**Kick-off memo: gantry loader for a pair of lathes**

Customers who turn small shafts tie up an operator feeding two machines. We will build them a floor-standing Cartesian gantry pick-and-place loader. It takes blanks from a tray, loads either lathe and puts finished parts back. We expect to build 60 a year, to order, at a middle price.

**Work**
- Parts up to 3 kg. The first job is oily 20 mm shafts; other diameters follow.
- Chuck lines are 1,150 mm above the floor. Loading points are 1,050 mm either side of the loader's middle, with the spindles parallel to its long travel and both chucks facing right.
- The hand approaches from above at the tray and from the side at the chuck.
- Parts are carried over machine guards 1,350 mm high.
- Speed is 2 m/s along and 1 m/s up and down. Repeatability is 0.2 mm.

**Tray**
- The customer's tray locates on two 8 mm pins 560 mm apart and four M6 threads at 400 x 560 mm.
- Loaded, it weighs 500 N. Rows spread over 400 mm of its depth, with shaft centres at least 60 mm above its seat.
- The seat is 800 to 1,000 mm above the floor.

**Site**
- The only free floor is a gap 1,000 mm wide and 1,500 mm deep between the lathes. It may be drilled for anchors.
- Overhead there is 3,500 mm of length and 3,200 mm of height.
- The hall crane lifts 500 kg.
- Expect coolant mist, oil and chips.
- Supplies are 230 V single-phase, 16 A, and air at 6 bar. Controls must fit within the loader's own floor space.

**Safety**
- The customer supplies the fence. Emergency stops and the gate switch need two channels.
- Loss of power or air must drop neither the part nor the vertical axis.

We have a general machine-building shop: cutting, forming, welding, machining, finishing and small-batch printing. Outside suppliers offer castings, forgings, profiles, mouldings, gears, heat treatment and automation components.

# The design

**Starting loads**

I allow 50 kg moving along the beam, rotor inertia included, and 16 kg hanging on the vertical axis. Both include the 3 kg part. The table carries 500 N.

**1. Standing in a one-metre gap**

Posts at the beam's ends would stand in the lathes. Both posts therefore rise from one 800 mm square base, and the beam overhangs on each side. A concrete block of that size would weigh 0.512 m³ x 2,400 = 1,230 kg, too much for the crane. The base is welded from 88.9 mm square tube, and the controls go inside it. Their stop button, main switch and air shut-off face the front; at either side a lathe would stand about 106 mm away, and nobody could reach them. The fan sits on the right, and its air crosses the cabinet to an outlet beside the controls. The control panel's leads lie in loops above the cabinet floor, so that it can be turned out on its right edge and stood on the ground to reach the breakers and fuses. The tightest lead, the pendant's, then needs about 1,035 mm and has 1,235.

Such a narrow base can tip. The peak drive force gives 1,550 N x 1.82 m = 2,820 N m, while the weight resists with only 340 x 9.81 x 0.40 = 1,330 N m. Each foot therefore has a toe with an anchor hole. With the carriage 1.2 m out, each far anchor pulls (2,820 - 1,330 + 590) / 1.51 = 1.4 kN.

**2. A portal that does not sway**

The posts are 108 mm square with 4.8 mm walls. As two free cantilevers they would sway 775 x 984³ / (3 x 210,000 x 3.52 million) = 0.33 mm at peak force. Two cross members and a welded infill sheet make them a frame. Arms reach 705 mm from the middle to shorten the beam's overhang.

**3. The third direction belongs to the tray**

A front-to-back slide on the carriage would also work, but every 5 kg added there costs about a tenth of the acceleration. The tray table moves instead, while the carriage is travelling. The ram then works in one upright plane.

The table has 500 mm of programmed travel. Its bed overhangs the back of the base, and the 455 mm plate passes between the posts with 19.5 mm each side. Shafts on the tray pass there too, so they must be under 494 mm long; the longest has to be asked.

**4. Two metres a second along 2.9 m**

A ball screw this long, with a root near 22 mm, whips at about 400 rpm. With a 20 mm lead it would need 6,000. I use a rack and a module 2 pinion with 22 teeth, which gives 138 mm a turn.

- **Drive:** a 750 W servo on a 5:1 reducer gives 2.4 x 5 x 0.95 / 0.022 = 518 N, or 10 m/s² on 50 kg. Peak is three times that. The reducer is rated at 50 N m and sees 34.
- **Speed:** 2 m/s needs 4,340 rpm. The motor allows 5,000 but is rated at 3,000.
- **Beam:** a 100 mm aluminium extrusion, which brings its grooves, screw rib and rail lands with it. Machining a steel tube would mean adding all of these. At 60 machines we use 174 m a year, enough for a die.
- **Sag at the chuck:** taken as a plain 6 mm box held at the outer bolts, 490 x 487³ / (3 x 70,000 x 3.3 million) = 0.08 mm. The carriage then stands at 1,132 mm, because the hand hangs 82 mm to its left. The arms and the beam's twist add to the sag.

The limit sensors trip 90 mm before the buffers. Stopping takes 2² / (2 x 31) = 65 mm, plus 10 mm of delay, if the motor's curve gives peak torque at 4,340 rpm.

**5. A ram that reaches the tray and clears the guards**

The ram is a 56 mm aluminium extrusion 1,080 mm long. Its rail moves with it through two size 20 blocks 200 mm apart. Stroke, block pitch and block length add up to 655 + 200 + 77.5 = 933 mm, so the rail is 1,000 mm.

- **Drive:** a 400 W servo on a 10:1 reducer gives 1.27 x 10 x 0.95 / 0.022 = 548 N. The 16 kg needs 157 N.
- **Holding:** the motor brake gives 13 N m at the pinion, against 157 x 0.022 = 3.5 N m needed.
- **Bearings:** hand and part at peak sideways acceleration put 186 x 1,120 / 200 = 1.0 kN on the lower block, and the ram's own 10 kg adds about 0.7. The block is rated at 17.8 kN.

The weak spot is bending. Fully lowered, hand and part alone spring the tube, taken as a plain 6 mm box, by 186 x 920³ / (3 x 70,000 x 507,000) = 1.4 mm at peak sideways acceleration. With the ram raised it is about 0.04 mm. Fast travel is therefore allowed only with the ram up.

**6. A hand with two angles**

The tray and the chuck need only two angles, so an air rotary table with adjustable stops is enough. A fourth servo axis would add cost and cable. The table gives 7.5 N m. The part takes 3 x 9.81 x 0.098 = 2.9 N m, and about 3.3 with the hand. That leaves (7.5 / 3.3 - 1) x 9.81 = 12.5 m/s² for lifting a level hand; the ram's drive can exceed it, so the controller must limit it.

The gripper closes with 800 N. Ninety-degree vees hold 0.1 x 800 / sin 45° = 113 N along an oily shaft, where peak acceleration asks 3 x 31 = 93 N. That margin is thin: a shaft that slips flies off at up to 2 m/s, and friction grips are normally given at least double. The gripper must close with 2 x 93 x sin 45° / 0.1 = 1,315 N at the lowest air pressure it will get; what its extra size and weight do to reach, table clearance, wrist and ram has to be worked out. The fingers are changed with the job.

Both valves centre and their pilot checks close when power or air fails, so the part stays gripped. The checks sit on the carriage, though: a torn tube or slow leakage still drops the part, so the new gripper needs a closing spring.

**7. Moving the tray under chips**

A 16 x 10 ball screw lies under a cover, with its slot beside the screw so that chips fall past. At 0.25 m/s it turns at 1,500 rpm. The 400 W servo gives 1.27 x 2π x 0.9 / 0.010 = 718 N; moving 85 kg at 2 m/s² takes 170 N. An angular contact pair fixes the motor end, and the other end floats.

**8. Lines that follow two axes**

Motor, signal and air lines rise inside the right post and enter a 66 x 48 mm chain in a trough behind the beam. Four air tubes and one sensor lead continue in a 40 x 15 mm chain to the ram, then run down inside it.

An oiler feeds two brushes, one for the beam's racks and one for the ram's. Grommets and edge seals protect the cabinet, but its G3 filters stop only coarse dust and let oil mist in; closed cooling must replace the fan.

**Making it, 60 a year**

- **Base and portal:** sawn tube and laser-cut S235 plate, welded in jigs and painted. Tapped faces are masked.
- **Panels, hood, trough and brackets:** laser-cut DC01 sheet, folded where needed and powder-coated.
- **Beam and ram:** 6063 extrusions with 0.5 mm of stock on the seats, which are then milled.
- **Saddle, shelf, wrist plates and table:** milled 6061 plate, anodised.
- **Racks and pinions:** cut C45. The pinion teeth are induction-hardened.
- **Fingers:** milled 42CrMo4, hardened.
- **Ram pinion's guard:** printed PETG, because this volume pays for no mould.
- **Bought:** guides, servos, reducers, ball screw, bearings, chains, air units and switchgear.

**Putting it together**

1. Weld and paint the base and the portal.
2. Tilt the wired backplate in through the front and screw it up.
3. Build the bed with its screw and motor, and bolt it down.
4. Bolt on the portal, then fit the table.
5. Fit rails, racks, blocks, buffers and trough to the beam, and lift it on.
6. Build the carriage on the bench, lower the ram in and set its mesh.
7. Hang the carriage on two pins over the upper blocks, screw it on and set the beam mesh.
8. Fit wrist, gripper, chains and lines. Test stops and brake, then close the covers.

For service, each rack drive's mount swings on a pin, so a mesh can be reset without removing the ram or carriage.

**Check against the brief**

The model below still has the weaker gripper and the fan cooling; it can't be released until both are changed.

| Target | Verdict |
|---|---|
| 3 kg part | Not met safely with the present gripper; grip margin 113 to 93 N, to be tested with oily parts |
| Loading points ±1,050 mm | Met, the hand reaches 1,282 mm left and 1,118 mm right; that leaves 68 mm to draw a shaft out of the right-hand chuck; the buyer must say if that is enough, and if the spindles can lie 48 mm behind the base's middle |
| Hand from above and from the side | Met, the wrist turns from -30 to 150 degrees; the gripper hangs left of the ram, so it suits only chucks that face right |
| Chuck line 1,150 mm | Met, 1,033 to 1,638 mm with the hand turned |
| Guards 1,350 mm | Met, finger tips rise to 1,531 mm |
| 2 and 1 m/s | Met by gearing; peak torque at 4,340 rpm to be tested |
| Repeatability 0.2 mm | To be tested; tooth play of 0.1 mm and reducer play of 0.03 mm use much of it, and the shares of wrist and frame have to be worked out |
| Tray load, fixings and rows | Load met, 500 x 270 / 28,700 = 4.7 N/mm² in the bed bars with all of it on the rear blocks; fixings met; rows met if centred on the tray; the hand reaches 284 mm ahead of its middle but only 216 mm behind, against 200 needed |
| Shaft centres 60 mm above seat | Met, reaches down to 42 mm |
| Seat height | Met, 894 mm |
| Floor gap 1,000 x 1,500 mm | Met, about 810 x 1,300 mm with controls and motor |
| Overhead 3,500 x 3,200 mm | Met, about 3,090 x 2,790 mm at the buffers, chain bend included |
| Crane 500 kg | Estimated 340 kg; to be weighed |
| 230 V, 16 A; air at 6 bar | Current not shown: 2,500 W is 11 A, but over 16 A at a power factor below 2,500 / (230 x 16) = 0.68, so the drives' input currents have to be added up; air to be tested, because the units are sized at a full 6 bar and the present gripper's margin is used up at 6 x 93 / 113 = 4.9 bar |
| Two-channel stops, nothing dropped | Stops and brake provided, to be tested; part not secured until the gripper has its spring |
| Mist, oil and chips | Not met by the cabinet's cooling; the rest to be tested |
| Middle price | Not costed; to be priced before release |

design.py (build123d, millimetres) builds the pieces and their assembly, and ends with product, the parts list, where each made piece names the folder of its shop programs. Its other words: bodies: what moves as one, the first standing still; joins: how the copies of a body hold; joints: a tree, each at 0 in the pose drawn; stops: copies that meet at the end of a range; loops: pins that close a linkage; couples: gears, screws, belts and cables; cables: drawn only; order: each copy with the way it comes from, and how far; show: about six seconds of the product at work; stands: false if it is held, hung or bolted down; mounted: what a wall, door or bench holds; carries: the load of its use; yearly: how many are made in a year; spec: the ratings, loads, sizes and flows of such a product; drives: what moves each axis; tools: tool points with their payload. Part 1 of 5:

FILE: design.py
"""Cartesian gantry loader: X carriage, Z ram, air wrist and gripper, and a Y tray table on a cabinet base."""
import math

from build123d import *


# ---------------------------------------------------------------- stock and fasteners
SHEET_T, TROUGH_T, CABINET_T, BRACKET_T = 1.52, 1.9, 2.28, 3.04  # 16, 14, 13 and 11 gauge; each bends at a radius of its thickness
CAP_T, STRAP_T, BED_FOOT_T, RIB_T, ARM_T, PAD_T = 4.76, 6.35, 9.53, 12.7, 15.88, 19.05  # inch plate
PLATE_T = 12  # milled aluminium plates
LEAD_IN = 0.5
PITCH = {3: 0.5, 4: 0.7, 5: 0.8, 6: 1, 8: 1.25, 12: 1.75}
CORE = {3: 2.5, 4: 3.3, 5: 4.2, 6: 5, 8: 6.8, 12: 10.2}
CLEAR = {3: 3.4, 4: 4.5, 5: 5.5, 6: 6.6, 8: 9, 12: 14}
COUNTERBORE = {4: 8, 5: 10, 6: 11}
CAP_HEAD = {3: (5.5, 2.5), 4: (7, 3), 5: (8.5, 4), 6: (10, 5), 8: (13, 6)}  # ISO 4762: head, key
BUTTON_HEAD = {4: (7.6, 2.2, 2.5), 5: (9.5, 2.75, 3), 6: (10.5, 3.3, 4), 8: (14, 4.4, 5)}  # ISO 7380: head, height, key
SUNK_HEAD = {3: (6.72, 2), 4: (8.96, 2.5), 6: (13.44, 4)}  # ISO 10642: head, key
SINK = 7  # depth of counterbores in thick plates
THIN_SINK = 5.5  # and in the 12 mm plates
LOOSE_HOLE = 7.5  # for M6: takes up welding tolerance, or lets a drive shift to set its mesh
WASHER_T, THICK_WASHER_T = 1.6, 2.5  # M6; M8 and M12
DOWEL_D, DOWEL_L, DOWEL_SINK, SHORT_DOWEL_L = 5, 16, 7, 10  # ISO 2338
SHORT_SINK, DOWEL_PRESS = SHORT_DOWEL_L / 2, 0.02  # the hole that keeps a pin is reamed so much under size
DIAMOND_D, DIAMOND_LAND, DIAMOND_WAIST = 4.97, 1, 3.5  # head of a diamond pin: in a 5 H7 hole it takes up 0.07 of pitch error each way


def grid(across, along, x=0, y=0):
    """The four corners of a rectangle about x, y, anticlockwise from the lower left."""
    return [(x + i * across / 2, y + j * along / 2) for i, j in ((-1, -1), (1, -1), (1, 1), (-1, 1))]


def row(count, pitch):
    return [(k - (count - 1) / 2) * pitch for k in range(count)]


def ring(circle, angles=(45, 135, 225, 315)):
    return [(circle / 2 * math.cos(math.radians(a)), circle / 2 * math.sin(math.radians(a))) for a in angles]


# ---------------------------------------------------------------- base
BASE, BASE_H = 800, 800
TUBE, TUBE_R = 88.9, 8
TUBE_WALL, TAPPED_WALL, POST_WALL = 3.2, 6.35, 4.8
VENT = 6  # lets the air out of a tube while it is welded shut
LEG_C = (BASE - TUBE) / 2
LEG_L = BASE_H - PAD_T - SHEET_T
SPAN = BASE - 2 * TUBE
LOW_RAIL_Z, TOP_RAIL_Z = 32 + TUBE / 2, BASE_H - TUBE / 2
OPENING_H, OPENING_Z = TOP_RAIL_Z - LOW_RAIL_Z - TUBE, (TOP_RAIL_Z + LOW_RAIL_Z) / 2
FOOT_TOE, FOOT_R, ANCHOR_HOLE = 55, 8, 20
TAB, TAB_HOLE = 45, 24  # corner tabs behind the panels
PANEL_GAP = 3
SEAL_W, SEAL_LAP, SEAL_LIP = 3.5, 3, 1  # edge seal round each panel; the tubes press it in by 0.5, which is 14 percent
FILTER_T, PANEL_WASHER_T = 10, 0.7
PANEL_HOLES = grid(SPAN - 2 * TAB_HOLE, OPENING_H - 2 * TAB_HOLE)
COWL, COWL_H, COWL_AT = 186, 14, (114, 99)
FAN, FAN_T, FAN_PITCH, CLINCH_HOLE = 120, 25, 105, 5.4  # 120 mm fan behind the cowl
LOUVRES, LOUVRE_W, LOUVRE_PITCH = 9, 7, 12
DECK_LAP = 12  # the deck lies on the top rails and is welded tight all round, so that it sheds oil and coolant outward
FLOOR_LAP = 10  # the cabinet's floor lies under the low rails
DECK_PORTS, DECK_PORT = [(-85, 70), (85, 70)], 30  # cable ways under the bed
GROMMET_PRESS = 2  # a sealing grommet is so much larger than its hole
MOTOR_WAYS, SENSOR_WAYS = [(5, 0, 8), (-5, 0, 6)], [(x, 0, 3) for x in row(3, 6)]  # x, y and diameter of each cable in its seal

# ---------------------------------------------------------------- portal
POST, POST_X, POST_Y = 107.95, 301, 305
PAD_W, PAD_D = 198, 190
PAD_WINDOW = 80  # cable way into the post
PAD_BOLTS = grid(152, 144)
PORTAL_TOP = 1772
POST_Z = BASE_H + 2 * PAD_T
POST_L = PORTAL_TOP - ARM_T - POST_Z
POST_PORT, POST_PORT_Z = 50, 1690  # cable way out of the post's back
POST_WAYS = [(-12, 12, 8), (0, 12, 8), (12, 12, 6), (-12, 0, 8), (0, 0, 6), (12, 0, 8), (6, -12, 4), (-6, -12, 4)]  # six lines for the chain and two earth wires
POST_EARTH_Z = 1620
RIB_FOOT, RIB_H, RIB_TIP, WELD_CLIP = 36, 170, 8, 8
ARM_REACH = 705
ARM_L = ARM_REACH - POST_X + POST / 2
ARM_BOLT_X = (455, 645)
GUSSET_L, GUSSET_ROOT, GUSSET_TIP, GUSSET_HOLE, GUSSET_HOLE_AT = 348, 92, 18, 46, (62, -36)
CROSS, CROSS_WALL, CROSS_R, CROSS_Z = 76.2, 3.2, 6, (1139, 1696)
CROSS_L = 2 * POST_X - POST
INFILL_LAP = 5

# ---------------------------------------------------------------- guides and gearing
# Profile rail guides: rail width, height and waist, screw, hole, counterbore and its depth; block height, gap, width, length, steel length, hole pattern, thread depth
GUIDE_20 = dict(width=20, rail_h=17.5, waist=14.6, screw=5, hole=6, bore=9.5, sink=8.5, height=30, gap=4.6, block_w=44, block_l=77.5, steel_l=50.5, holes=(36, 32), deep=6)
GUIDE_15 = dict(width=15, rail_h=15, waist=11, screw=4, hole=4.5, bore=7.5, sink=5.3, height=28, gap=4.3, block_w=34, block_l=61.4, steel_l=39.4, holes=(26, 26), deep=5)
RAIL_PITCH = 60
MODULE, TEETH, PRESSURE_ANGLE, BACKLASH = 2, 22, 20, 0.1  # straight teeth
TOOTH_PITCH, PINION_R = math.pi * MODULE, MODULE * TEETH / 2
X_RACK = dict(width=23.812, height=23.812, teeth=153, screw=6, edge=8.5)
Z_RACK = dict(width=19.05, height=15.875, teeth=157, screw=4, edge=5.5)
RACK_HOLES, RACK_SINK, RACK_GAP = row(8, 125), 6.5, 0.8
# AC servos with 80 and 60 mm flanges, and planetary reducers to suit; keys to DIN 6885
X_SERVO = dict(frame=80, length=126, flange=10, spigot=70, circle=90, screw=6, shaft=19, shaft_l=35, recess=14, cap=33)
Y_SERVO = dict(frame=60, length=120, flange=8, spigot=50, circle=70, screw=5, shaft=14, shaft_l=30, recess=10, cap=28)
Z_SERVO = dict(Y_SERVO, length=155)  # longer by its brake
X_REDUCER = dict(servo=X_SERVO, ratio=5, barrel=62, length=110, spigot=60, circle=70, screw=6, shaft=20, shaft_l=40, shoulder=5, key=6, key_l=32, key_at=22, key_sink=3.5)
Z_REDUCER = dict(servo=Z_SERVO, ratio=10, barrel=47, length=84, spigot=40, circle=52, screw=5, shaft=14, shaft_l=35, shoulder=4, key=5, key_l=25, key_at=19.5, key_sink=3)
SPIGOT_H, SPIGOT_PLAY = 3, 0.04
X_PINION = dict(bore=20, face=24, length=35, hub=36, key=6, keyway=12.8)
Z_PINION = dict(bore=14, face=19, length=34, hub=30, key=5, keyway=9.3)
SET_SCREW_AT, SET_SCREW_L = 5.5, 6
BUFFER_D, BUFFER_H, BUFFER_STUD = 20, 15, 10
Y_BUFFER_H = 25  # it gives 10 mm before the ball nut's screws would meet the pedestal
# From each limit sensor to its buffer. At peak force, with rotors and 5 ms of delay, X (50 kg) stops from full speed in 75 mm, Z (25 kg) in 14 and Y (85 kg) in 3.
X_OVERRUN, Z_OVERRUN, Y_OVERRUN = 90, 20, 10
DOG_L, LONG_DOG_L, DOG_W, DOG_H = 30, 150, 15.875, 12.7  # each covers its limit sensor right into the buffer, and has its screws flush
DOG_HOLES, LONG_DOG_HOLES = row(2, 16), row(2, 100)
SENSOR_L, SHORT_SENSOR_L, SENSOR_GAP, SENSOR_NUT_H = 60, 30, 1, 4  # inductive M8 x 1

# ---------------------------------------------------------------- beam
BEAM, BEAM_L = 100, 2900
BEAM_Z = PORTAL_TOP + BEAM / 2
BEAM_WALL, BEAM_WEB, BEAM_CORNER = 6, 4, 26
BEAM_PORTS = grid(62, 62)
GROOVE, GROOVE_LIP, GROOVE_W, GROOVE_DEEP = 8.2, 4.5, 14.5, 13.2  # takes slot 8 nuts
GROOVE_Y = 20
RAIL_LAND, RACK_LAND, SHOULDER_W, SHOULDER_H = 3, 1, 4, 3
SEAT_STOCK = 0.5  # the extrusions come so much fuller at their seats
X_RAIL_L, X_RAIL_Z = 2896, 36
X_RAIL_HOLES = row(49, RAIL_PITCH)
X_RACK_X = row(3, X_RACK["teeth"] * TOOTH_PITCH)
END_PLATE_D, END_PLATE_H, END_BUFFER_Z = 157, 106, 25
BEAM_EARTH_AT = (-360, -37)  # on its back

# ---------------------------------------------------------------- carriage
SADDLE_Y = POST_Y - BEAM / 2 - RAIL_LAND - GUIDE_20["height"]  # its back
SADDLE_W, SADDLE_T, SADDLE_LOW, SADDLE_HIGH = 270, 18, -62, 263  # heights from the beam's middle
X_BLOCKS = grid(192, 2 * X_RAIL_Z)
X_TRAVEL = BEAM_L / 2 - BUFFER_H - SADDLE_W / 2
X_LIMIT_AT, X_HOME_AT, X_DOG_Y = 60, -100, 37
X_DOG_X = X_TRAVEL - X_OVERRUN + X_LIMIT_AT + LONG_DOG_L / 2
RAM, RAM_L, RAM_X, RAM_Z = 56, 1080, -18, 1460
RAM_Y = SADDLE_Y - SADDLE_T - GUIDE_20["height"] - RAM / 2
Z_BLOCKS = [(RAM_X, 8), (RAM_X, 208)]
X_BLOCK_HOLES = [p for at in X_BLOCKS for p in grid(*GUIDE_20["holes"], *at)]
Z_BLOCK_HOLES = [p for at in Z_BLOCKS for p in grid(*GUIDE_20["holes"][::-1], *at)]
DATUM = (GUIDE_20["block_w"] + DOWEL_D) / 2  # pins lie against the blocks' reference sides; the carriage hangs on the first two while it is screwed on
X_DATUMS, Z_DATUMS = [(x, y + DATUM) for x, y in X_BLOCKS[2:]], [(x + DATUM, y + h) for x, y in Z_BLOCKS for h in row(2, GUIDE_20["holes"][0])]
Z_DRIVE_AT = (RAM_X - RAM / 2 - Z_RACK["height"] + MODULE - PINION_R, 198)
Z_MOUNT_W, Z_MOUNT_H, Z_MOUNT_T, Z_MOUNT_FLOOR, Z_MOUNT_PITCH = 76, 110, 28, 8, (52, 90)
Z_PIVOT = (0, -Z_MOUNT_PITCH[1] / 2)  # the mount swings on this pin to set the mesh by 0.35 each way, and is clamped from behind the saddle with a 300 mm driver
Z_GUARD_IN, Z_GUARD_DEEP, Z_GUARD_REACH, Z_GUARD_WALL, Z_GUARD_HOLES = 26.5, 32, 17, 2.4, [(0, -35), (0, 35)]
Z_SENSORS = [(RAM_X + RAM / 2 + DOG_H / 2, v) for v in (138, 178, 250)]  # home, upper limit, lower limit
HOOD_W, HOOD_H, HOOD_D, HOOD_Y, HOOD_Z = 300, 330, 355, 110, 1771
HOOD_LEG, HOOD_KNEE = 85, 143
HOOD_NOTCH_LOW, HOOD_NOTCH_HIGH, HOOD_NOTCH_FROM = 177, 255, 230
ARROWS_AT, ARROW_FROM, ARROW_NECK, ARROW_TO, ARROW_W, ARROW_HEAD = 138, 28, 66, 93, 10, 24
SHELF_W, SHELF_D, SHELF_T, SHELF_Z = HOOD_W - 2 * SHEET_T, 240, 15, 1915
SHELF_TOP = SHELF_Z + SHELF_T
SHELF_SCREW_X, HOOD_SCREW_Y, BACK_SCREW_X = (-115, -65, -15, 35), (130, 220), row(3, 120)
BRACE_X, BRACE_L, BRACE_H, BRACE_TIP = (-124, 34), 110, 120, 24
BRACE_SCREW_Y, BRACE_SCREW_Z = (40, 85), (25, 95)
SADDLE_TIES = [(x, SHELF_Z + SHELF_T / 2 - BEAM_Z) for x in SHELF_SCREW_X] + [(x, SHELF_TOP + z - BEAM_Z) for x in BRACE_X for z in BRACE_SCREW_Z]
X_DRIVE_AT = (16 * TOOTH_PITCH, 52)
X_RACK_Y = SADDLE_Y + X_DRIVE_AT[1] + PINION_R + X_RACK["height"] - MODULE - POST_Y  # its back, from the beam's middle
X_MOUNT_LEFT, X_MOUNT_RIGHT, X_MOUNT_D, X_MOUNT_T, X_MOUNT_SHIFT = 53, 43, 108, 9, 9
X_PIVOT, X_MOUNT_HOLES = (36, -36), [(-47, -36), (36, 54), (-36, 54)]  # the plate swings on a pin to set the mesh by 0.23 each way; a 300 mm driver passes the motor
X_GUARD_Y, X_GUARD_DROP = (-50, -24, 17, 42), (23, 31, 6)
X_GUARD_HOLES = [(y, X_MOUNT_T / 2) for y in row(2, 44)]
X_SENSORS = [(x, POST_Y + X_DOG_Y - SADDLE_Y) for x in (X_HOME_AT, -X_LIMIT_AT, X_LIMIT_AT)]  # home, left limit, right limit
JUNCTION_AT, JUNCTION = (-5, 85), (40, 80, 32)
JUNCTION_SOCKETS, HEAD_SOCKET, VALVE_SOCKET = [(x, y) for x in row(2, 20) for y in row(5, 15)], 0, 9  # these two are M12 with eight pins, the others M8
MANIFOLD_AT, MANIFOLD = (45, 190), (70, 64, 62)
OILER_AT, OILER = (115, 190), (52, 52, 120)
X_BRUSH_AT, Z_BRUSH_AT, BRUSH_L, BRISTLES_L = (-42, X_DRIVE_AT[1] + PINION_R), (-61, 125), 60, 15  # they oil the racks
EAR, EAR_T = 8, 4  # bought units have two ears, with holes so far outside their bodies

# ---------------------------------------------------------------- energy chains
# Link pitch, height and width, side wall, cross bar and pin; count and smallest radius; the radius as laid, and where the fixed and the moving pin lie along the travel
X_CHAIN = dict(pitch=56, height=48, width=66, wall=7, bar=4, pin=12, links=29, least=90, radius=90, fixed=-165, moving=-205, screw=5)
Z_CHAIN = dict(pitch=25, height=15, width=40, wall=4, bar=2, pin=5, links=29, least=28, radius=32.5, fixed=1925, moving=2294, screw=3)
LINK_PLAY = 0.3
LINK_H, LINK_W, CHAIN_FIXED_X, CHAIN_MOVING_X = (X_CHAIN[size] for size in ("height", "width", "fixed", "moving"))
CHAIN_Y, CHAIN_Z = 425, 1800
CHAIN_TOP = CHAIN_Z + 2 * X_CHAIN["radius"]
CHAIN_END_L, CHAIN_END_HOLES = 64, [(45, -14), (45, 14)]
TROUGH_FROM, TROUGH_TO, TROUGH_W, TROUGH_BACK, TROUGH_LIP = -1510, 225, 112, 62, 36  # behind the beam
TROUGH_Z = CHAIN_Z - LINK_H / 2 - TROUGH_T
TROUGH_SCREW_X, TROUGH_EARTH_AT = [(TROUGH_FROM + TROUGH_TO) / 2 + x for x in row(6, 300)], (-65, 20)
PERCH_FROM, PERCH_STEP, PERCH_TO, PERCH_SCREW_X = -185, -136, -100, -112  # bracket under the moving end
PERCH_H = CHAIN_TOP - LINK_H / 2 - SHELF_TOP
Z_CHAIN_X, SADDLE_PORT, SADDLE_PORT_AT = -112, 16, (-108, 134)  # the Z chain hangs between the saddle's front and the ram's bracket; its lines come through the saddle
Z_FIXED_END_L, Z_FIXED_HOLES = 24, [(18.5, y) for y in row(2, 26)]
Z_MOVING_END_L, Z_MOVING_HOLES = 48, grid(18, 26, 32)

# ---------------------------------------------------------------- ram; heights from its lower end
RAM_R = 4
RAM_WALL, RAM_BACK, RAM_CORNER, LEDGE_W, LEDGE_T = 6, 9, 14, 11, 8
LEDGE_FROM, LEDGE_TO = 48, 1034
RAM_PORTS, RAM_DOWELS = grid(40, 40), [(-8, 23.5), (8, 23.5)]
Z_RAIL_L, Z_RAIL_AT = 1000, 542
Z_RAIL_HOLES = row(17, RAIL_PITCH)
Z_RACK_AT = BEAM_Z + Z_DRIVE_AT[1] - 3 * TOOTH_PITCH - RAM_Z
Z_DOWN, Z_UP = 405, 250  # on the buffer the fingers stay 7.5 mm over the table
STOP_W, STOP_H, STOP_L, STOP_HOLES = 25.4, 25.4, 46, [(-7, 0), (7, 0)]  # behind the ram
STOP_AT = (BEAM_Z + SADDLE_LOW - BUFFER_H - Z_UP - STOP_H / 2 - RAM_Z, BEAM_Z + SADDLE_HIGH + BUFFER_H + Z_DOWN + STOP_H / 2 - RAM_Z)
Z_DOG_AT = (BEAM_Z + Z_SENSORS[1][1] - Z_UP + Z_OVERRUN - DOG_L / 2 - RAM_Z, BEAM_Z + Z_SENSORS[2][1] + Z_DOWN - Z_OVERRUN + DOG_L / 2 - RAM_Z)
Z_DOG_Y = 10
RAM_EYE, RAM_EYE_AT = 18, 25
HOSE_PORT, HOSE_IN, HOSE_OUT = 14, (-6.5, 925), (0, 38)  # y and height in the left wall
BRACKET_W, BRACKET_H, BRACKET_AT = 93, 177, 775
BRACKET_Y = SADDLE_Y - SADDLE_T - Z_CHAIN["height"] - 2 * Z_CHAIN["radius"] - BRACKET_T - RAM_Y
BRACKET_NECK, BRACKET_STEP, BRACKET_FOOT, BRACKET_LIP = 42, 74, 25, 38
BRACKET_SCREWS, BRACKET_SCREW_IN, ACCESS_HOLE = (17, 57), 17, 6

# ---------------------------------------------------------------- wrist and gripper
WRIST_W, WRIST_DROP, WRIST_R = 64, 47, 4
WRIST_RANGE = [-30, 150]  # the turntable's pin clocks its half turn so that a long shaft stays clear of the ram
CHEEK_SCREW_Y, ROTARY_HOLES = (-10, 10), grid(46, 44)
CHEEK_DOWEL_Y, ROTARY_DOWELS = (-22, 22), [(-23, 0), (23, 0)]
ROTARY_L, ROTARY_H, ROTARY_T = 132, 68, 50  # two 28 mm pistons with 41 mm of stroke
TURNTABLE_D, TURNTABLE_CIRCLE, TURNTABLE_TOP, PILOT = 40, 31.5, 66, 2  # pilot, bolt circle and pin to ISO 9409-1-31.5-4-M5
TURNTABLE_HOLES, TURNTABLE_PIN = ring(TURNTABLE_CIRCLE), [(0, TURNTABLE_CIRCLE / 2)]
ADAPTER_W, ADAPTER_L = 52, 60
GRIPPER_T, GRIPPER_W, GRIPPER_H, GRIPPER_DROP = 32, 54, 88, 70
GRIPPER_HOLES = [(-17, 22), (17, 22)]
GRIPPER_DOWELS = [(0, 18), (0, 42)]
JAW_SENSOR, JAW_SENSOR_AT = (18, 46, 11), 43
GRIPPER_X = RAM_X + RAM / 2 - TURNTABLE_TOP + PILOT - PLATE_T - GRIPPER_T / 2
AIR_PORTS = grid(13, 26, -53.5)  # two for the wrist, and two that lead through its shaft to the gripper
FEED_PORTS, FEED_D = [(-5, 0), (5, 0)], 3  # from the turntable through the adapter into the gripper's back
O_RING_CORD, O_RING_SEAT_D, O_RING_SEAT = 1.5, 6.5, 1.15  # squeezed by 23 percent
JAW_STROKE, JAW_IN, JAW_OUT, JAW_DROP = 8, 4, 12, 12
FINGER_W, FINGER_L, FINGER_FACE, FINGER_BACK, FINGER_R = 30, 37, 5.5, 19, 6
WORK_D, VEE_ANGLE, VEE_AT, GRIP_AT = 20, 90, 28, 1  # the vees meet a 20 mm shaft with 1 mm of each jaw's stroke left
FINGER_HOLES, FINGER_DOWELS = ([(x, -7.5) for x in row(2, pitch)] for pitch in (9, 22))
FINGER_DOWEL_D, FINGER_DOWEL_L = 3, 8
FITTING_H = 16

# ---------------------------------------------------------------- table and bed
BAR_W, BAR_H, BAR_X = 44.45, 44, 142
BAR_SHOULDER_H = 2.5  # the rail's datum
BED_FRONT, BED_REAR = -433, 696
BED_L, BED_Y, BED_W = BED_REAR - BED_FRONT, (BED_REAR + BED_FRONT) / 2, 2 * BAR_X + BAR_W
BED_Z = BASE_H + BED_FOOT_T
BED_TOP, SCREW_Z = BED_Z + BAR_H, BED_Z + BAR_H / 2
BED_END_HOLES = [(s * BAR_X + x, -5) for s in (-1, 1) for x in row(2, 22)]
BED_END_DOWELS = [(-BAR_X, 8), (BAR_X, 8)]
ANGLE_H, ANGLE_FOOT, ANGLE_SCREW_IN = 50.8, 31.75, 13
ANGLE_HOLES = [(x, -STRAP_T - ANGLE_SCREW_IN) for x, _ in BED_END_HOLES]
STRAP_L, STRAP_W, STRAP_BOLT_X, STRAP_PITCH = 400, 56, 184, 28
STRAP_HOLES, BED_BOLTS = grid(2 * BAR_X, STRAP_PITCH), [(-STRAP_BOLT_X, 0), (STRAP_BOLT_X, 0)]
Y_RAIL_L = 1116
Y_RAIL_HOLES = row(19, RAIL_PITCH)
COVER_W, COVER_SCREW_X, COVER_SCREW_Y = 260, 125, row(6, 200)
SLOT_W, SLOT_X, SLOT_FROM, SLOT_TO = 20, -22, -155, 610  # beside the screw, so that chips fall past it
TABLE_W, TABLE_D, TABLE_Y, TABLE_R = 455, 600, 430, 10
TABLE_Z = BED_TOP + GUIDE_15["height"]
TABLE_SINK = 4.3
Y_BLOCKS = grid(2 * BAR_X, 390)
Y_BLOCK_HOLES = [p for at in Y_BLOCKS for p in grid(*GUIDE_15["holes"], *at)]
Y_DATUMS = [(x + (GUIDE_15["block_w"] + DOWEL_D) / 2, y) for x, y in Y_BLOCKS[1:3]]  # pins beside the right blocks
TRAY_PINS, TRAY_PIN_D, TRAY_PIN_L, TRAY_HOLES = [(0, y) for y in row(2, 560)], 8, 14, grid(400, 560)  # two pins and four M6 take the tray
Y_FORWARD, Y_BACK = 520, 20
# The 16 x 10 ball screw and its bearings lie under the cover, and its motor behind the bed
HOUSING_W, HOUSING_H, HOUSING_L, HOUSING_Y, TONGUE_W = 92, 40, 70, 499, 16
TONGUE_HOLES = [HOUSING_L / 2 + y for y in row(4, 18)]
NUT_D, NUT_L, NUT_FLANGE, NUT_FLANGE_T, NUT_HOLES = 28, 57, 48, 10, ring(38, (0, 45, 135, 180, 225, 315))
SCREW_D, SCREW_LEAD, SCREW_L, JOURNAL_L, DRIVE_END_L = 16, 10, 665, 36, 15
PEDESTAL_W, PEDESTAL_T, PEDESTAL_LIP, PEDESTAL_SCREW_X, Y_BUFFER_X = 100, 19, 3.3, 24, 37
BEARING_W, FIXED_BEARING_D, FLOATING_BEARING_D, BEARING_EYE = 8, 28, 26, 23  # 7001 pair and 6000
BEARING_FLOOR = PEDESTAL_T - PEDESTAL_LIP
BEARING_PROUD = 2 * BEARING_W - BEARING_FLOOR  # so that the cap clamps the pair's outer rings
FIXED_Y = HOUSING_Y + HOUSING_L + Y_BACK + Y_BUFFER_H
FLOATING_Y = HOUSING_Y - Y_FORWARD - Y_BUFFER_H
FORK_L, FORK_GAP, FORK_R = BED_REAR - FIXED_Y, 56, 10  # the fixed pedestal reaches round the coupling to the motor plate, which takes its thrust on the screw's axis
FORK_HOLES, FORK_DOWELS = grid((PEDESTAL_W + FORK_GAP) / 2, 24), [(x, 0) for x in row(2, (PEDESTAL_W + FORK_GAP) / 2)]
FLOATING_SINK = 9
CAP, CAP_HOLES, SPACER_D, SPACER_BORE, SPACER_L = 43, grid(30, 30), 17, 12.1, 8
COUPLING_D, COUPLING_L, COUPLING_HUB = 30, 35, 11  # size 14: the shafts end in its hubs, 13 mm apart
MOTOR_PLATE_H, MOTOR_PORT = 66, 24
Y_DOGS, Y_HOME_LEAD = [(70, -10), (100, 283)], 25
Y_LIMITS = (TABLE_Y + Y_DOGS[0][1] + DOG_L / 2 + Y_BACK - Y_OVERRUN, TABLE_Y + Y_DOGS[1][1] - DOG_L / 2 - Y_FORWARD + Y_OVERRUN)
Y_SENSORS = [(Y_DOGS[0][0], Y_LIMITS[0] - Y_HOME_LEAD), (Y_DOGS[0][0], Y_LIMITS[0]), (Y_DOGS[1][0], Y_LIMITS[1])]  # home, rear limit, front limit

# ---------------------------------------------------------------- cabinet: places on the backplate and the front panel
BACKPLATE_W, BACKPLATE_H = 500, 720
BACKPLATE_HOLES = grid(440, TOP_RAIL_Z - LOW_RAIL_Z)
DRIVE, DRIVES_AT = (55, 170, 160), [(-170, 130), (-90, 130), (-10, 130)]  # X, Z, Y
DRIVE_SOCKETS, SOCKET_H = dict(mains=60, control=25, encoder=-15, motor=-55), 10
SUPPLY, SUPPLY_AT, SUPPLY_PITCH = (159, 97, 30), (140, 150), (117, 77)
DIN_L, DIN_W, DIN_H, DIN_V, DIN_SCREW_X = 460, 35, 7.5, (-70, -230), row(3, 210)  # EN 60715 top-hat rail
PLC, RELAY, CONTACTOR, BREAKER, TERMINALS = (130, 90, 75), (45, 99, 100), (45, 78, 85), (36, 82, 70), (240, 50, 45)
PLC_X, RELAY_X, CONTACTOR_X, BREAKER_X = -135, -35, (70, 20), 205
BRANCH, FUSES, EARTH_ROW = (18, 82, 70), (64, 60, 55), (64, 50, 45)
BRANCH_X, FUSES_X, EARTH_ROW_X = [140 + x for x in row(4, 19)], -160, 160  # branches: X, Z and Y drive, 24 V supply
EARTH_AT, PANEL_EARTH_AT, FRAME_EARTH_X = (200, -290), (50, -220), 275
CELL_SOCKET_AT = (110, -220)  # IEC 61076-2-101 M12, for the fence's gate switch and the served machine
LUG_T, LOCK_WASHER_T = 1, 0.5
PENDANT, PENDANT_AT, PENDANT_STOP_AT = (220, 170, 40), (-70, 90), (85, 140)  # parked here; at work it is held, or hung outside the fence
HOLSTER_H, HOLSTER_BACK, HOLSTER_WALL, HOLSTER_HOLES = 60, 8, 3, [(x, 30) for x in row(2, 160)]
STOP_BUTTON_AT, SWITCH_AT, GLAND_AT, PENDANT_GLAND_AT, OUTLET_AT = (110, 230), (200, 230), (-20, -220), (-20, -150), (-170, -150)
AIR_UNIT, AIR_STUB, COIL_STUB, COIL_AT = 42, 16, 12, 45  # three modules in a row; the last has its outlet and its plug through the panel
DUMP_AT, REGULATOR_AT, SHUT_OFF_AT = ((190 + x, -120) for x in row(3, AIR_UNIT))
SWITCH_HOLES, AIR_UNIT_HOLES = grid(36, 36), [(-14, 14), (14, 14)]

# ---------------------------------------------------------------- frames: z points the way that the name says; y is up on the upright ones
UP, DOWN = Location(), Rot(180, 0, 0)
FRONT = Rot(90, 0, 0)
RIGHT, REAR, LEFT = (Rot(0, 0, a) * FRONT for a in (90, 180, 270))
STANDING, HANGING = (Align.CENTER, Align.CENTER, Align.MIN), (Align.CENTER, Align.CENTER, Align.MAX)
MIDDLE = [(0, 0)]


# ================================================================ features, used inside BuildPart
def on(frame, points, height=0):
    return [frame * Pos(x, y, height) for x, y in points]


def block(x0, x1, y0, y1, z0, z1, mode=Mode.ADD):
    with Locations(((x0 + x1) / 2, (y0 + y1) / 2, (z0 + z1) / 2)):
        Box(abs(x1 - x0), abs(y1 - y0), abs(z1 - z0), mode=mode)


def disc(d, z0, z1, mode=Mode.ADD):
    with Locations((0, 0, (z0 + z1) / 2)):
        Cylinder(d / 2, abs(z1 - z0), mode=mode)


def drill(places, d, depth):
    """Holes that go in against each place's z; at a thread's major diameter they are tapped through."""
    with Locations(*places):
        Cylinder(d / 2, depth, align=HANGING, mode=Mode.SUBTRACT)


def tap(places, size, depth):
    """Blind threads, drilled two pitches deeper."""
    drill(places, size, depth)
    drill(places, CORE[size], depth + 2 * PITCH[size])


def under(points, height=0):
    """Places on a face that looks down."""
    return [Pos(x, y, height) * DOWN for x, y in points]


def ream(places, d, depth):
    """Blind H7 holes for dowels, drilled small and a little deeper."""
    drill(places, d, depth)
    drill(places, round(d - 0.2, 1), depth + 0.5)


def pin_seat(places, d=DOWEL_D, depth=SHORT_SINK):
    """The pin is pressed in to the floor."""
    ream(places, d - DOWEL_PRESS, depth)


def pin_socket(places, d=DOWEL_D, depth=SHORT_SINK):
    """The other piece's pin slides in, and stays off the floor."""
    ream(places, d, depth + 0.5)


def counterbore(places, size, depth, sink=SINK):
    drill(places, CLEAR[size], depth)
    drill(places, COUNTERBORE[size], sink)


def countersink(places, d, depth, mouth):
    drill(places, d, depth)
    with Locations(*places):
        Cone(d / 2, mouth / 2, (mouth - d) / 2, align=HANGING, mode=Mode.SUBTRACT)


def seat(places, d, depth):
    """An H7 bore with its lead-in."""
    countersink(places, d, depth, d + 2 * LEAD_IN)


def tube_section(side, wall, radius):
    with BuildSketch(mode=Mode.PRIVATE) as section:
        RectangleRounded(side, side, radius)
        RectangleRounded(side - 2 * wall, side - 2 * wall, radius - wall, mode=Mode.SUBTRACT)
    return section.sketch


def folded_section(middle_line, t):
    """Sheet of thickness t along a middle line, bent at an inside radius of t."""
    with BuildSketch(mode=Mode.PRIVATE) as section:
        with BuildLine():
            FilletPolyline(*middle_line, radius=1.5 * t)
        trace(line_width=t)
    return section.sketch


def channel_section(x0, x1, leg0, leg1, t):
    """A folded U on y = 0, by its outside sizes."""
    return folded_section([(x0 + t / 2, leg0), (x0 + t / 2, t / 2), (x1 - t / 2, t / 2), (x1 - t / 2, leg1)], t)


def louvres(x, y):
    """Slots that fill the fan's circle, too narrow for a finger; used inside BuildSketch."""
    for v in row(LOUVRES, LOUVRE_PITCH):
        with Locations((x, y + v)):
            SlotOverall(round(2 * math.sqrt((FAN / 2 - 3) ** 2 - v * v)), LOUVRE_W, mode=Mode.SUBTRACT)


def hexagon(across, z0, z1, mode=Mode.ADD):
    with BuildSketch(Plane.XY.offset(z0), mode=Mode.PRIVATE) as section:
        RegularPolygon(across / 2, 6, major_radius=False)
    extrude(section.sketch, z1 - z0, mode=mode)


# ================================================================ base
def make_leg():
    with BuildPart() as leg:
        extrude(tube_section(TUBE, TUBE_WALL, TUBE_R), LEG_L)
        drill(on(REAR, [(0, LEG_L / 2)], TUBE / 2), VENT, TUBE_WALL)
    return leg.part


def make_side_rail():
    with BuildPart() as rail:
        extrude(Plane.YZ * tube_section(TUBE, TUBE_WALL, TUBE_R), SPAN / 2, both=True)
        drill(on(REAR, MIDDLE, TUBE / 2), VENT, TUBE_WALL)
    return rail.part


def make_cross_rail():
    """Tapped on top for the bed, and inside for the backplate and the earth lug."""
    with BuildPart() as rail:
        extrude(Plane.YZ * tube_section(TUBE, TAPPED_WALL, TUBE_R), SPAN / 2, both=True)
        drill(on(UP, BED_BOLTS, TUBE / 2), 6, TAPPED_WALL)
        drill(on(REAR, [(x, 0) for x, _ in BACKPLATE_HOLES[:2]], TUBE / 2), 6, TAPPED_WALL)
        drill(on(REAR, [(FRAME_EARTH_X, 0)], TUBE / 2), 4, TAPPED_WALL)
    return rail.part


def make_foot():
    with BuildPart() as foot:
        with BuildSketch():
            with Locations((0, -FOOT_TOE / 2)):
                RectangleRounded(TUBE, TUBE + FOOT_TOE, FOOT_R)
            with Locations((0, -(TUBE + FOOT_TOE) / 2)):
                Circle(ANCHOR_HOLE / 2, mode=Mode.SUBTRACT)
        extrude(amount=PAD_T)
    return foot.part


def make_leg_cap():
    with BuildPart() as cap:
        with BuildSketch():
            RectangleRounded(TUBE - TUBE_WALL, TUBE - TUBE_WALL, TUBE_R - TUBE_WALL / 2)
        extrude(amount=SHEET_T)
    return cap.part


def make_tab():
    with BuildPart() as tab:
        with BuildSketch() as outline:
            Rectangle(TAB, TAB, align=Align.MIN)
            chamfer(outline.vertices().sort_by_distance((0, 0))[0], WELD_CLIP)
            fillet(outline.vertices().sort_by_distance((TAB, TAB))[0], TAB - TAB_HOLE)
        extrude(amount=STRAP_T)
        drill(on(UP, [(TAB_HOLE, TAB_HOLE)], STRAP_T), 6, STRAP_T)
    return tab.part


def post_plate(hole):
    with BuildPart() as plate:
        with BuildSketch():
            RectangleRounded(PAD_W, PAD_D, TUBE_R)
            RectangleRounded(PAD_WINDOW, PAD_WINDOW, 10, mode=Mode.SUBTRACT)
        extrude(amount=PAD_T)
        drill(on(UP, PAD_BOLTS, PAD_T), hole, PAD_T)
    return plate.part


def make_post_pad():
    return post_plate(12)


def make_panel():
    with BuildPart() as panel:
        with BuildSketch():
            RectangleRounded(SPAN - 2 * PANEL_GAP, OPENING_H - 2 * PANEL_GAP, 5)
        extrude(amount=CABINET_T)
        drill(on(UP, PANEL_HOLES, CABINET_T), LOOSE_HOLE, CABINET_T)
    return panel.part


def make_fan_panel():
    with BuildPart() as panel:
        add(make_panel())
        with BuildSketch():
            Rectangle(SPAN, OPENING_H)
            louvres(*COWL_AT)
        extrude(amount=CABINET_T, mode=Mode.INTERSECT)
        drill(on(UP, grid(FAN_PITCH, FAN_PITCH, *COWL_AT), CABINET_T), CLINCH_HOLE, CABINET_T)
    return panel.part


def make_cowl():
    """Folded down at both sides and above, open below."""
    t, flat = SHEET_T, COWL / 2 - 2 * SHEET_T
    with BuildPart() as cowl:
        extrude(Plane.XZ.offset(-flat + t) * channel_section(-COWL / 2, COWL / 2, COWL_H, COWL_H, t), flat - t + COWL / 2)
        extrude(Plane.YZ * folded_section([(0, t / 2), (COWL / 2 - t / 2, t / 2), (COWL / 2 - t / 2, COWL_H)], t), flat - t, both=True)
    return cowl.part


def make_control_panel():
    with BuildPart() as panel:
        add(make_panel())
        with BuildSketch():
            Rectangle(SPAN, OPENING_H)
            louvres(*OUTLET_AT)
        extrude(amount=CABINET_T, mode=Mode.INTERSECT)
        drill(on(UP, grid(FAN_PITCH, FAN_PITCH, *OUTLET_AT), CABINET_T), CLINCH_HOLE, CABINET_T)
        for at, d in ((STOP_BUTTON_AT, 22.3), (SWITCH_AT, 10), (GLAND_AT, 20.5), (PENDANT_GLAND_AT, 20.5), (CELL_SOCKET_AT, 16.2), (PANEL_EARTH_AT, CLEAR[4]),
                      (DUMP_AT, AIR_STUB + 0.5), ((DUMP_AT[0], DUMP_AT[1] + COIL_AT), COIL_STUB + 0.5)):
            drill(on(UP, [at], CABINET_T), d, CABINET_T)
        for at, holes in ((PENDANT_AT, HOLSTER_HOLES), (SWITCH_AT, SWITCH_HOLES), *[(at, AIR_UNIT_HOLES) for at in (DUMP_AT, REGULATOR_AT, SHUT_OFF_AT)]):
            drill(on(Pos(*at), holes, CABINET_T), CLEAR[4], CABINET_T)
    return panel.part


def make_deck():
    """Its rear corners butt against the post pads."""
    with BuildPart() as deck:
        with BuildSketch() as outline:
            Rectangle(SPAN + 2 * DECK_LAP, SPAN + 2 * DECK_LAP)
            with Locations((-POST_X, POST_Y), (POST_X, POST_Y)):
                Rectangle(PAD_W, PAD_D, mode=Mode.SUBTRACT)
            fillet(outline.vertices(), TUBE_R)
        extrude(amount=CABINET_T)
        drill(on(UP, DECK_PORTS, CABINET_T), DECK_PORT, CABINET_T)
    return deck.part


def make_cabinet_floor():
    with BuildPart() as floor:
        with BuildSketch() as outline:
            Rectangle(SPAN + 2 * FLOOR_LAP, SPAN - 2)
            Rectangle(SPAN - 2, SPAN + 2 * FLOOR_LAP)
            fillet(outline.vertices(), 5)
        extrude(amount=SHEET_T)
    return floor.part


def ear_holes(size, x=0, y=0):
    return [(x, y + s * (size[1] / 2 + EAR)) for s in (-1, 1)]


BACKPLATE_NUTS = [p for at in DRIVES_AT for p in ear_holes(DRIVE, *at)] + [(x, v) for v in DIN_V for x in DIN_SCREW_X] + [EARTH_AT]


def make_backplate():
    t = CABINET_T
    with BuildPart() as plate:
        with BuildSketch():
            RectangleRounded(BACKPLATE_W, BACKPLATE_H, 5)
        extrude(amount=t)
        drill(on(UP, BACKPLATE_HOLES, t), LOOSE_HOLE, t)
        drill(on(UP, grid(*SUPPLY_PITCH, *SUPPLY_AT), t), CLEAR[3], t)
        drill(on(UP, BACKPLATE_NUTS, t), CLINCH_HOLE, t)
    return plate.part


# ================================================================ portal
def make_post_flange():
    return post_plate(CLEAR[12])


def make_post():
    with BuildPart() as post:
        extrude(tube_section(POST, POST_WALL, TUBE_R), POST_L)
        drill(on(REAR, [(0, POST_PORT_Z - POST_Z)], POST / 2), POST_PORT, POST_WALL)
        drill(on(REAR, [(0, POST_EARTH_Z - POST_Z)], POST / 2), 4, POST_WALL)
    return post.part


def make_post_rib():
    with BuildPart() as rib:
        with BuildSketch():
            Polygon((WELD_CLIP, 0), (RIB_FOOT, 0), (RIB_FOOT, RIB_TIP), (RIB_TIP, RIB_H), (0, RIB_H), (0, WELD_CLIP), align=None)
        extrude(amount=RIB_T)
    return rib.part


def make_cross_member():
    with BuildPart() as member:
        extrude(Plane.YZ * tube_section(CROSS, CROSS_WALL, CROSS_R), CROSS_L / 2, both=True)
        drill(on(REAR, MIDDLE, CROSS / 2), VENT, CROSS_WALL)
    return member.part


def make_infill():
    with BuildPart() as infill:
        with BuildSketch():
            RectangleRounded(CROSS_L - 2 * PANEL_GAP, CROSS_Z[1] - CROSS_Z[0] - CROSS + 2 * INFILL_LAP, 5)
        extrude(amount=SHEET_T)
    return infill.part


def make_arm():
    """The origin lies over the middle of the post."""
    with BuildPart() as arm:
        with BuildSketch():
            with Locations(((ARM_L - POST) / 2, 0)):
                RectangleRounded(ARM_L, POST, TUBE_R)
        extrude(amount=ARM_T)
        drill(on(UP, [(x - POST_X, s * GROOVE_Y) for x in ARM_BOLT_X for s in (-1, 1)], ARM_T), CLEAR[8], ARM_T)
    return arm.part


def make_gusset():
    with BuildPart() as gusset:
        with BuildSketch():
            Polygon((0, -WELD_CLIP), (0, -GUSSET_ROOT), (GUSSET_L, -GUSSET_TIP), (GUSSET_L, 0), (WELD_CLIP, 0), align=None)
            with Locations(GUSSET_HOLE_AT):
                Circle(GUSSET_HOLE / 2, mode=Mode.SUBTRACT)
        extrude(amount=RIB_T)
    return gusset.part


# ================================================================ beam
def beam_section(stock=0):
    """Across y and z; stock is left on the seats of rails and rack."""
    half, rail, rack = BEAM / 2, GUIDE_20["width"], X_RACK["height"]
    grooves = [Pos(-half, 0) * Rot(0, 0, -90), Pos(half, 0) * Rot(0, 0, 90), Pos(-GROOVE_Y, -half), Pos(GROOVE_Y, -half)]
    inward = (Align.CENTER, Align.MIN)
    with BuildSketch(mode=Mode.PRIVATE) as cells:
        Rectangle(BEAM - 2 * BEAM_WALL, BEAM - 2 * BEAM_WALL)
        Rectangle(BEAM, BEAM_WEB, mode=Mode.SUBTRACT)
        with Locations(*grid(BEAM, BEAM)):
            Rectangle(2 * BEAM_CORNER, 2 * BEAM_CORNER, mode=Mode.SUBTRACT)
        with Locations(*grooves):
            Rectangle(GROOVE_W + 2 * BEAM_WEB, GROOVE_DEEP + BEAM_WEB, align=inward, mode=Mode.SUBTRACT)
        with Locations((X_RACK_Y - X_RACK["edge"], half)):  # rib for the rack's screws
            Rectangle(3 * BEAM_WALL, 4 * BEAM_WALL, mode=Mode.SUBTRACT)
        fillet(cells.vertices(), 2)
    with BuildSketch(mode=Mode.PRIVATE) as section:
        RectangleRounded(BEAM, BEAM, 3)
        with Locations((-half, -X_RAIL_Z), (-half, X_RAIL_Z)):
            Rectangle(2 * (RAIL_LAND + stock), rail)
        with Locations((-half, X_RAIL_Z - rail / 2 - SHOULDER_W)):  # shoulder of the master rail
            Rectangle(2 * (RAIL_LAND + SHOULDER_H), SHOULDER_W + stock, align=inward)
        with Locations((X_RACK_Y - rack / 2, half)):
            Rectangle(rack, 2 * (RACK_LAND + stock))
        with Locations((X_RACK_Y + SHOULDER_W, half)):  # shoulder of the rack
            Rectangle(SHOULDER_W + stock, 2 * (RACK_LAND + SHOULDER_H), align=(Align.MAX, Align.CENTER))
        add(cells.sketch, mode=Mode.SUBTRACT)
        with Locations(*grooves):
            Rectangle(GROOVE, GROOVE_DEEP, align=inward, mode=Mode.SUBTRACT)
            with Locations((0, GROOVE_LIP)):
                Rectangle(GROOVE_W, GROOVE_DEEP - GROOVE_LIP, align=inward, mode=Mode.SUBTRACT)
        with Locations(*BEAM_PORTS):
            Circle(CORE[8] / 2, mode=Mode.SUBTRACT)
    return section.sketch


def make_beam():
    with BuildPart() as beam:
        extrude(Plane.YZ.offset(-BEAM_L / 2) * beam_section(), BEAM_L)
        tap(on(FRONT, [(x, s * X_RAIL_Z) for s in (-1, 1) for x in X_RAIL_HOLES], BEAM / 2 + RAIL_LAND), 5, 12.5)
        drill(on(UP, [(x + h, X_RACK_Y - X_RACK["edge"]) for x in X_RACK_X for h in RACK_HOLES], BEAM / 2 + RACK_LAND), 6, RACK_LAND + 2 * BEAM_WALL)
        tap(on(UP, [(s * X_DOG_X + h, X_DOG_Y) for s in (-1, 1) for h in LONG_DOG_HOLES], BEAM / 2) + on(REAR, [BEAM_EARTH_AT], BEAM / 2), 4, 8.5)
        drill(on(LEFT, BEAM_PORTS, BEAM_L / 2) + on(RIGHT, BEAM_PORTS, BEAM_L / 2), 8, 20)
    return beam.part


END_BUFFERS = [(SADDLE_Y - SADDLE_T / 2 - POST_Y, s * END_BUFFER_Z) for s in (-1, 1)]


def make_beam_end_plate():
    with BuildPart() as plate:
        with BuildSketch():
            with Locations(((BEAM - END_PLATE_D) / 2, 0)):
                RectangleRounded(END_PLATE_D, END_PLATE_H, 3)
        extrude(amount=RIB_T)
        drill(on(UP, BEAM_PORTS, RIB_T), CLEAR[8], RIB_T)
        drill(on(UP, END_BUFFERS, RIB_T), 6, RIB_T)
    return plate.part


def rack(width, height, teeth, screw, edge):
    """Along x with its teeth up; each end stops short of the middle of a gap, so that a gauge rack sets the pitch across a joint."""
    slope = math.tan(math.radians(PRESSURE_ANGLE))
    top, root = TOOTH_PITCH / 4 - MODULE * slope, TOOTH_PITCH / 4 + 1.25 * MODULE * slope
    floor, end = height - 2.25 * MODULE, (teeth * TOOTH_PITCH - RACK_GAP) / 2
    flanks = [(x + dx, z) for x in row(teeth, TOOTH_PITCH)[::-1] for dx, z in ((root, floor), (top, height), (-top, height), (-root, floor))]
    with BuildPart() as bar:
        with BuildSketch(Plane.XZ):
            Polygon((-end, 0), (end, 0), (end, floor), *flanks, (-end, floor), align=None)
        extrude(amount=-width)
        counterbore(on(REAR, [(x, edge) for x in RACK_HOLES], width), screw, width, RACK_SINK)
    return bar.part


def make_x_rack():
    return rack(**X_RACK)


def make_z_rack():
    return rack(**Z_RACK)


def dog(length, holes):
    with BuildPart() as bar:
        Box(length, DOG_W, DOG_H, align=STANDING)
        countersink(on(UP, [(x, 0) for x in holes], DOG_H), CLEAR[4], DOG_H, SUNK_HEAD[4][0])
    return bar.part


def make_dog():
    return dog(DOG_L, DOG_HOLES)


def make_long_dog():
    return dog(LONG_DOG_L, LONG_DOG_HOLES)


def make_trough():
    """Its tall side lies on the back of the beam, at y = 0; x = 0 is the chain's fixed pin."""
    with BuildPart() as trough:
        extrude(Plane.YZ.offset(TROUGH_FROM - CHAIN_FIXED_X) * channel_section(0, TROUGH_W, TROUGH_BACK, TROUGH_LIP, TROUGH_T), TROUGH_TO - TROUGH_FROM, dir=(1, 0, 0))
        drill(on(FRONT, [(x - CHAIN_FIXED_X, BEAM_Z - TROUGH_Z) for x in TROUGH_SCREW_X]), CLEAR[8], TROUGH_T)
        drill(on(Pos(0, CHAIN_Y - POST_Y - BEAM / 2), CHAIN_END_HOLES, TROUGH_T), CLEAR[5], TROUGH_T)
        drill(on(UP, [TROUGH_EARTH_AT], TROUGH_T), CLEAR[4], TROUGH_T)
    return trough.part


# ================================================================ carriage
def make_saddle():
    """z = 0 is the back, which lies on the X blocks; y = 0 is the middle of the beam."""
    t = SADDLE_T
    top, bottom = Pos(0, SADDLE_HIGH, t / 2) * Rot(-90, 0, 0), Pos(0, SADDLE_LOW, t / 2) * FRONT
    with BuildPart() as saddle:
        with BuildSketch():
            with Locations((0, (SADDLE_LOW + SADDLE_HIGH) / 2)):
                RectangleRounded(SADDLE_W, SADDLE_HIGH - SADDLE_LOW, 2)
        extrude(amount=t)
        counterbore(on(UP, X_BLOCK_HOLES, t), 5, t)
        counterbore(under(Z_BLOCK_HOLES), 5, t)
        counterbore(on(UP, SADDLE_TIES, t), 6, t)
        drill(on(UP, [Z_DRIVE_AT], t), Z_SERVO["frame"] + 4, t)
        drill(on(UP, grid(*Z_MOUNT_PITCH, *Z_DRIVE_AT), t), LOOSE_HOLE, t)
        drill(on(UP, [SADDLE_PORT_AT], t), SADDLE_PORT, t)
        pin_seat(on(Pos(*Z_DRIVE_AT), [Z_PIVOT], t))
        pin_seat(under(X_DATUMS) + on(UP, Z_DATUMS, t), depth=DOWEL_SINK)
        drill(on(UP, Z_SENSORS + [Z_BRUSH_AT], t), 8, t)  # M8 x 1
        tap(on(top, [(RAM_X, 0)]) + on(bottom, [(RAM_X, 0)]), 6, BUFFER_STUD + 2)
        tap(on(UP, [(Z_CHAIN_X + x, Z_CHAIN["fixed"] + z - BEAM_Z) for z, x in Z_FIXED_HOLES], t), 3, 7)
    return saddle.part


BRACE_FEET = [(x, y) for x in BRACE_X for y in BRACE_SCREW_Y]
PERCH_HOLES = [(PERCH_SCREW_X, CHAIN_Y - SADDLE_Y + y) for y in row(2, 36)]
UNIT_HOLES = ear_holes(JUNCTION, *JUNCTION_AT) + ear_holes(MANIFOLD, *MANIFOLD_AT) + ear_holes(OILER, *OILER_AT)
HOOD_SCREWS = on(LEFT, [(-y, SHELF_T / 2) for y in HOOD_SCREW_Y], SHELF_W / 2) + on(RIGHT, [(y, SHELF_T / 2) for y in HOOD_SCREW_Y], SHELF_W / 2)
BACK_SCREWS = on(REAR, [(x, SHELF_T / 2) for x in BACK_SCREW_X], SHELF_D)

def make_shelf():
    """Reaches back over the beam from the saddle, at y = 0."""
    t = SHELF_T
    with BuildPart() as shelf:
        block(-SHELF_W / 2, SHELF_W / 2, 0, SHELF_D, 0, t)
        drill(on(UP, [X_DRIVE_AT], t), X_SERVO["frame"] + 4, t)
        drill(on(Pos(*X_DRIVE_AT), X_MOUNT_HOLES, t), LOOSE_HOLE, t)
        pin_socket([Pos(*X_DRIVE_AT) * p for p in under([X_PIVOT])])
        counterbore(under(BRACE_FEET), 6, t)
        drill(on(UP, X_SENSORS + [X_BRUSH_AT], t), 8, t)  # M8 x 1
        drill(on(UP, PERCH_HOLES, t), 5, t)
        tap(on(UP, UNIT_HOLES, t), 4, 9.5)
        tap(HOOD_SCREWS + BACK_SCREWS, 4, 10)
        tap(on(FRONT, [(x, t / 2) for x in SHELF_SCREW_X]), 6, 16)
    return shelf.part


def make_brace():
    with BuildPart() as brace:
        with BuildSketch():
            Polygon((0, 0), (BRACE_L, 0), (BRACE_L, BRACE_TIP), (BRACE_TIP, BRACE_H), (0, BRACE_H), align=None)
        extrude(amount=RIB_T)
        tap(on(FRONT, [(y, RIB_T / 2) for y in BRACE_SCREW_Y]) + on(LEFT, [(-z, RIB_T / 2) for z in BRACE_SCREW_Z]), 6, 16)
    return brace.part


X_GUARD_SCREWS = on(LEFT, X_GUARD_HOLES, X_MOUNT_LEFT) + on(RIGHT, X_GUARD_HOLES, X_MOUNT_RIGHT)


def make_x_drive_plate():
    t = X_MOUNT_T
    with BuildPart() as plate:
        with BuildSketch():
            with Locations(((X_MOUNT_RIGHT - X_MOUNT_LEFT) / 2, X_MOUNT_SHIFT)):
                RectangleRounded(X_MOUNT_LEFT + X_MOUNT_RIGHT, X_MOUNT_D, 5)
        extrude(amount=t)
        seat(on(UP, MIDDLE, t), X_REDUCER["spigot"], t)
        drill(on(UP, ring(X_REDUCER["circle"]), t), CLEAR[6], t)
        drill(on(UP, X_MOUNT_HOLES, t), 6, t)
        pin_seat(on(UP, [X_PIVOT], t))
        tap(X_GUARD_SCREWS, 3, 6)
    return plate.part


def make_z_drive_mount():
    """A cup that carries the reducer forward through the saddle; z = 0 is its front."""
    t = Z_MOUNT_T
    with BuildPart() as mount:
        with BuildSketch():
            RectangleRounded(Z_MOUNT_W, Z_MOUNT_H, 5)
        extrude(amount=t)
        drill(on(UP, MIDDLE, t), Z_SERVO["frame"] + 2, t - Z_MOUNT_FLOOR)
        seat(on(UP, MIDDLE, Z_MOUNT_FLOOR), Z_REDUCER["spigot"], Z_MOUNT_FLOOR)
        drill(on(DOWN, ring(Z_REDUCER["circle"])), CLEAR[5], Z_MOUNT_FLOOR)
        tap(on(UP, grid(*Z_MOUNT_PITCH), t), 6, 17)
        pin_socket(on(UP, [(Z_PIVOT[0], -Z_PIVOT[1])], t))
        tap(on(DOWN, Z_GUARD_HOLES), 4, 9.5)
    return mount.part


def make_z_pinion_guard():
    """Open toward the rack, at +x; it keeps fingers and the hanging chain out of the teeth."""
    inside, outside, ear = Z_GUARD_IN, Z_GUARD_IN + Z_GUARD_WALL, Z_GUARD_HOLES[1][1] + 6
    with BuildPart() as guard:
        block(-outside, Z_GUARD_REACH, -outside, outside, 0, Z_GUARD_DEEP + Z_GUARD_WALL)
        block(-outside, Z_GUARD_REACH, -ear, ear, 0, EAR_T)
        block(-inside, Z_GUARD_REACH, -inside, inside, 0, Z_GUARD_DEEP, Mode.SUBTRACT)
        drill(on(UP, Z_GUARD_HOLES, EAR_T), CLEAR[4], EAR_T)
    return guard.part


def make_x_pinion_guard():
    """One hangs on each side of the drive plate, whose underside is y = 0."""
    steps = [(x, -drop) for k, drop in enumerate(X_GUARD_DROP) for x in X_GUARD_Y[k:k + 2]]
    with BuildPart() as guard:
        with BuildSketch() as outline:
            Polygon(*steps, (X_GUARD_Y[-1], X_MOUNT_T - 0.5), (X_GUARD_Y[0], X_MOUNT_T - 0.5), align=None)
            fillet(outline.vertices(), 2)
        extrude(amount=SHEET_T)
        drill(on(UP, X_GUARD_HOLES, SHEET_T), CLEAR[3], SHEET_T)
    return guard.part


def tooth_outline():
    """Involute teeth, the first one on +x."""
    # The hob rounds the roots and the broach the keyway's corners; both are drawn sharp
    alpha = math.radians(PRESSURE_ANGLE)
    base, root, tip = PINION_R * math.cos(alpha), PINION_R - 1.25 * MODULE, PINION_R + MODULE

    def point(r, tooth, side):
        roll = math.acos(min(base / r, 1))
        half = (TOOTH_PITCH / 2 - BACKLASH) / (2 * PINION_R) + math.tan(alpha) - alpha - math.tan(roll) + roll
        a = 2 * math.pi * tooth / TEETH + side * half
        return r * math.cos(a), r * math.sin(a)

    radii = [base + (tip - base) * (k / 4) ** 2 for k in range(5)]
    with BuildSketch(mode=Mode.PRIVATE) as outline:
        with BuildLine():
            for k in range(TEETH):
                for side in (-1, 1):
                    Line(point(root, k, side), point(base, k, side))
                    Spline(*[point(r, k, side) for r in radii])
                ThreePointArc(point(tip, k, -1), point(tip, k, 0), point(tip, k, 1))
                ThreePointArc(point(root, k, 1), point(root, k + 0.5, 0), point(root, k + 1, -1))
        make_face()
    return outline.sketch


def pinion(bore, face, length, hub, key, keyway):
    with BuildPart() as wheel:
        extrude(tooth_outline(), face, dir=(0, 0, 1))
        disc(hub, face, length)
        seat(on(UP, MIDDLE, length), bore, length)
        block(0, keyway, -key / 2, key / 2, 0, length, Mode.SUBTRACT)
        drill(on(RIGHT, [(0, face + SET_SCREW_AT)], hub / 2), 5, hub / 2 - keyway)  # set screw on the key
    return wheel.part


def make_x_pinion():
    return pinion(**X_PINION)


def make_z_pinion():
    return pinion(**Z_PINION)


def hood_side_cuts(frame):
    """Room for the beam, and the screw holes; x is up and y is back on the sheet's outer face."""
    with BuildSketch(Plane(frame), mode=Mode.PRIVATE) as knee:
        with Locations((0, HOOD_D)):
            RectangleRounded(2 * HOOD_KNEE, 2 * (HOOD_D - HOOD_LEG), 5)
    extrude(knee.sketch, -SHEET_T, mode=Mode.SUBTRACT)
    drill(on(frame, [(SHELF_Z + SHELF_T / 2 - HOOD_Z, SADDLE_Y + y - HOOD_Y) for y in HOOD_SCREW_Y]), CLEAR[4], SHEET_T)
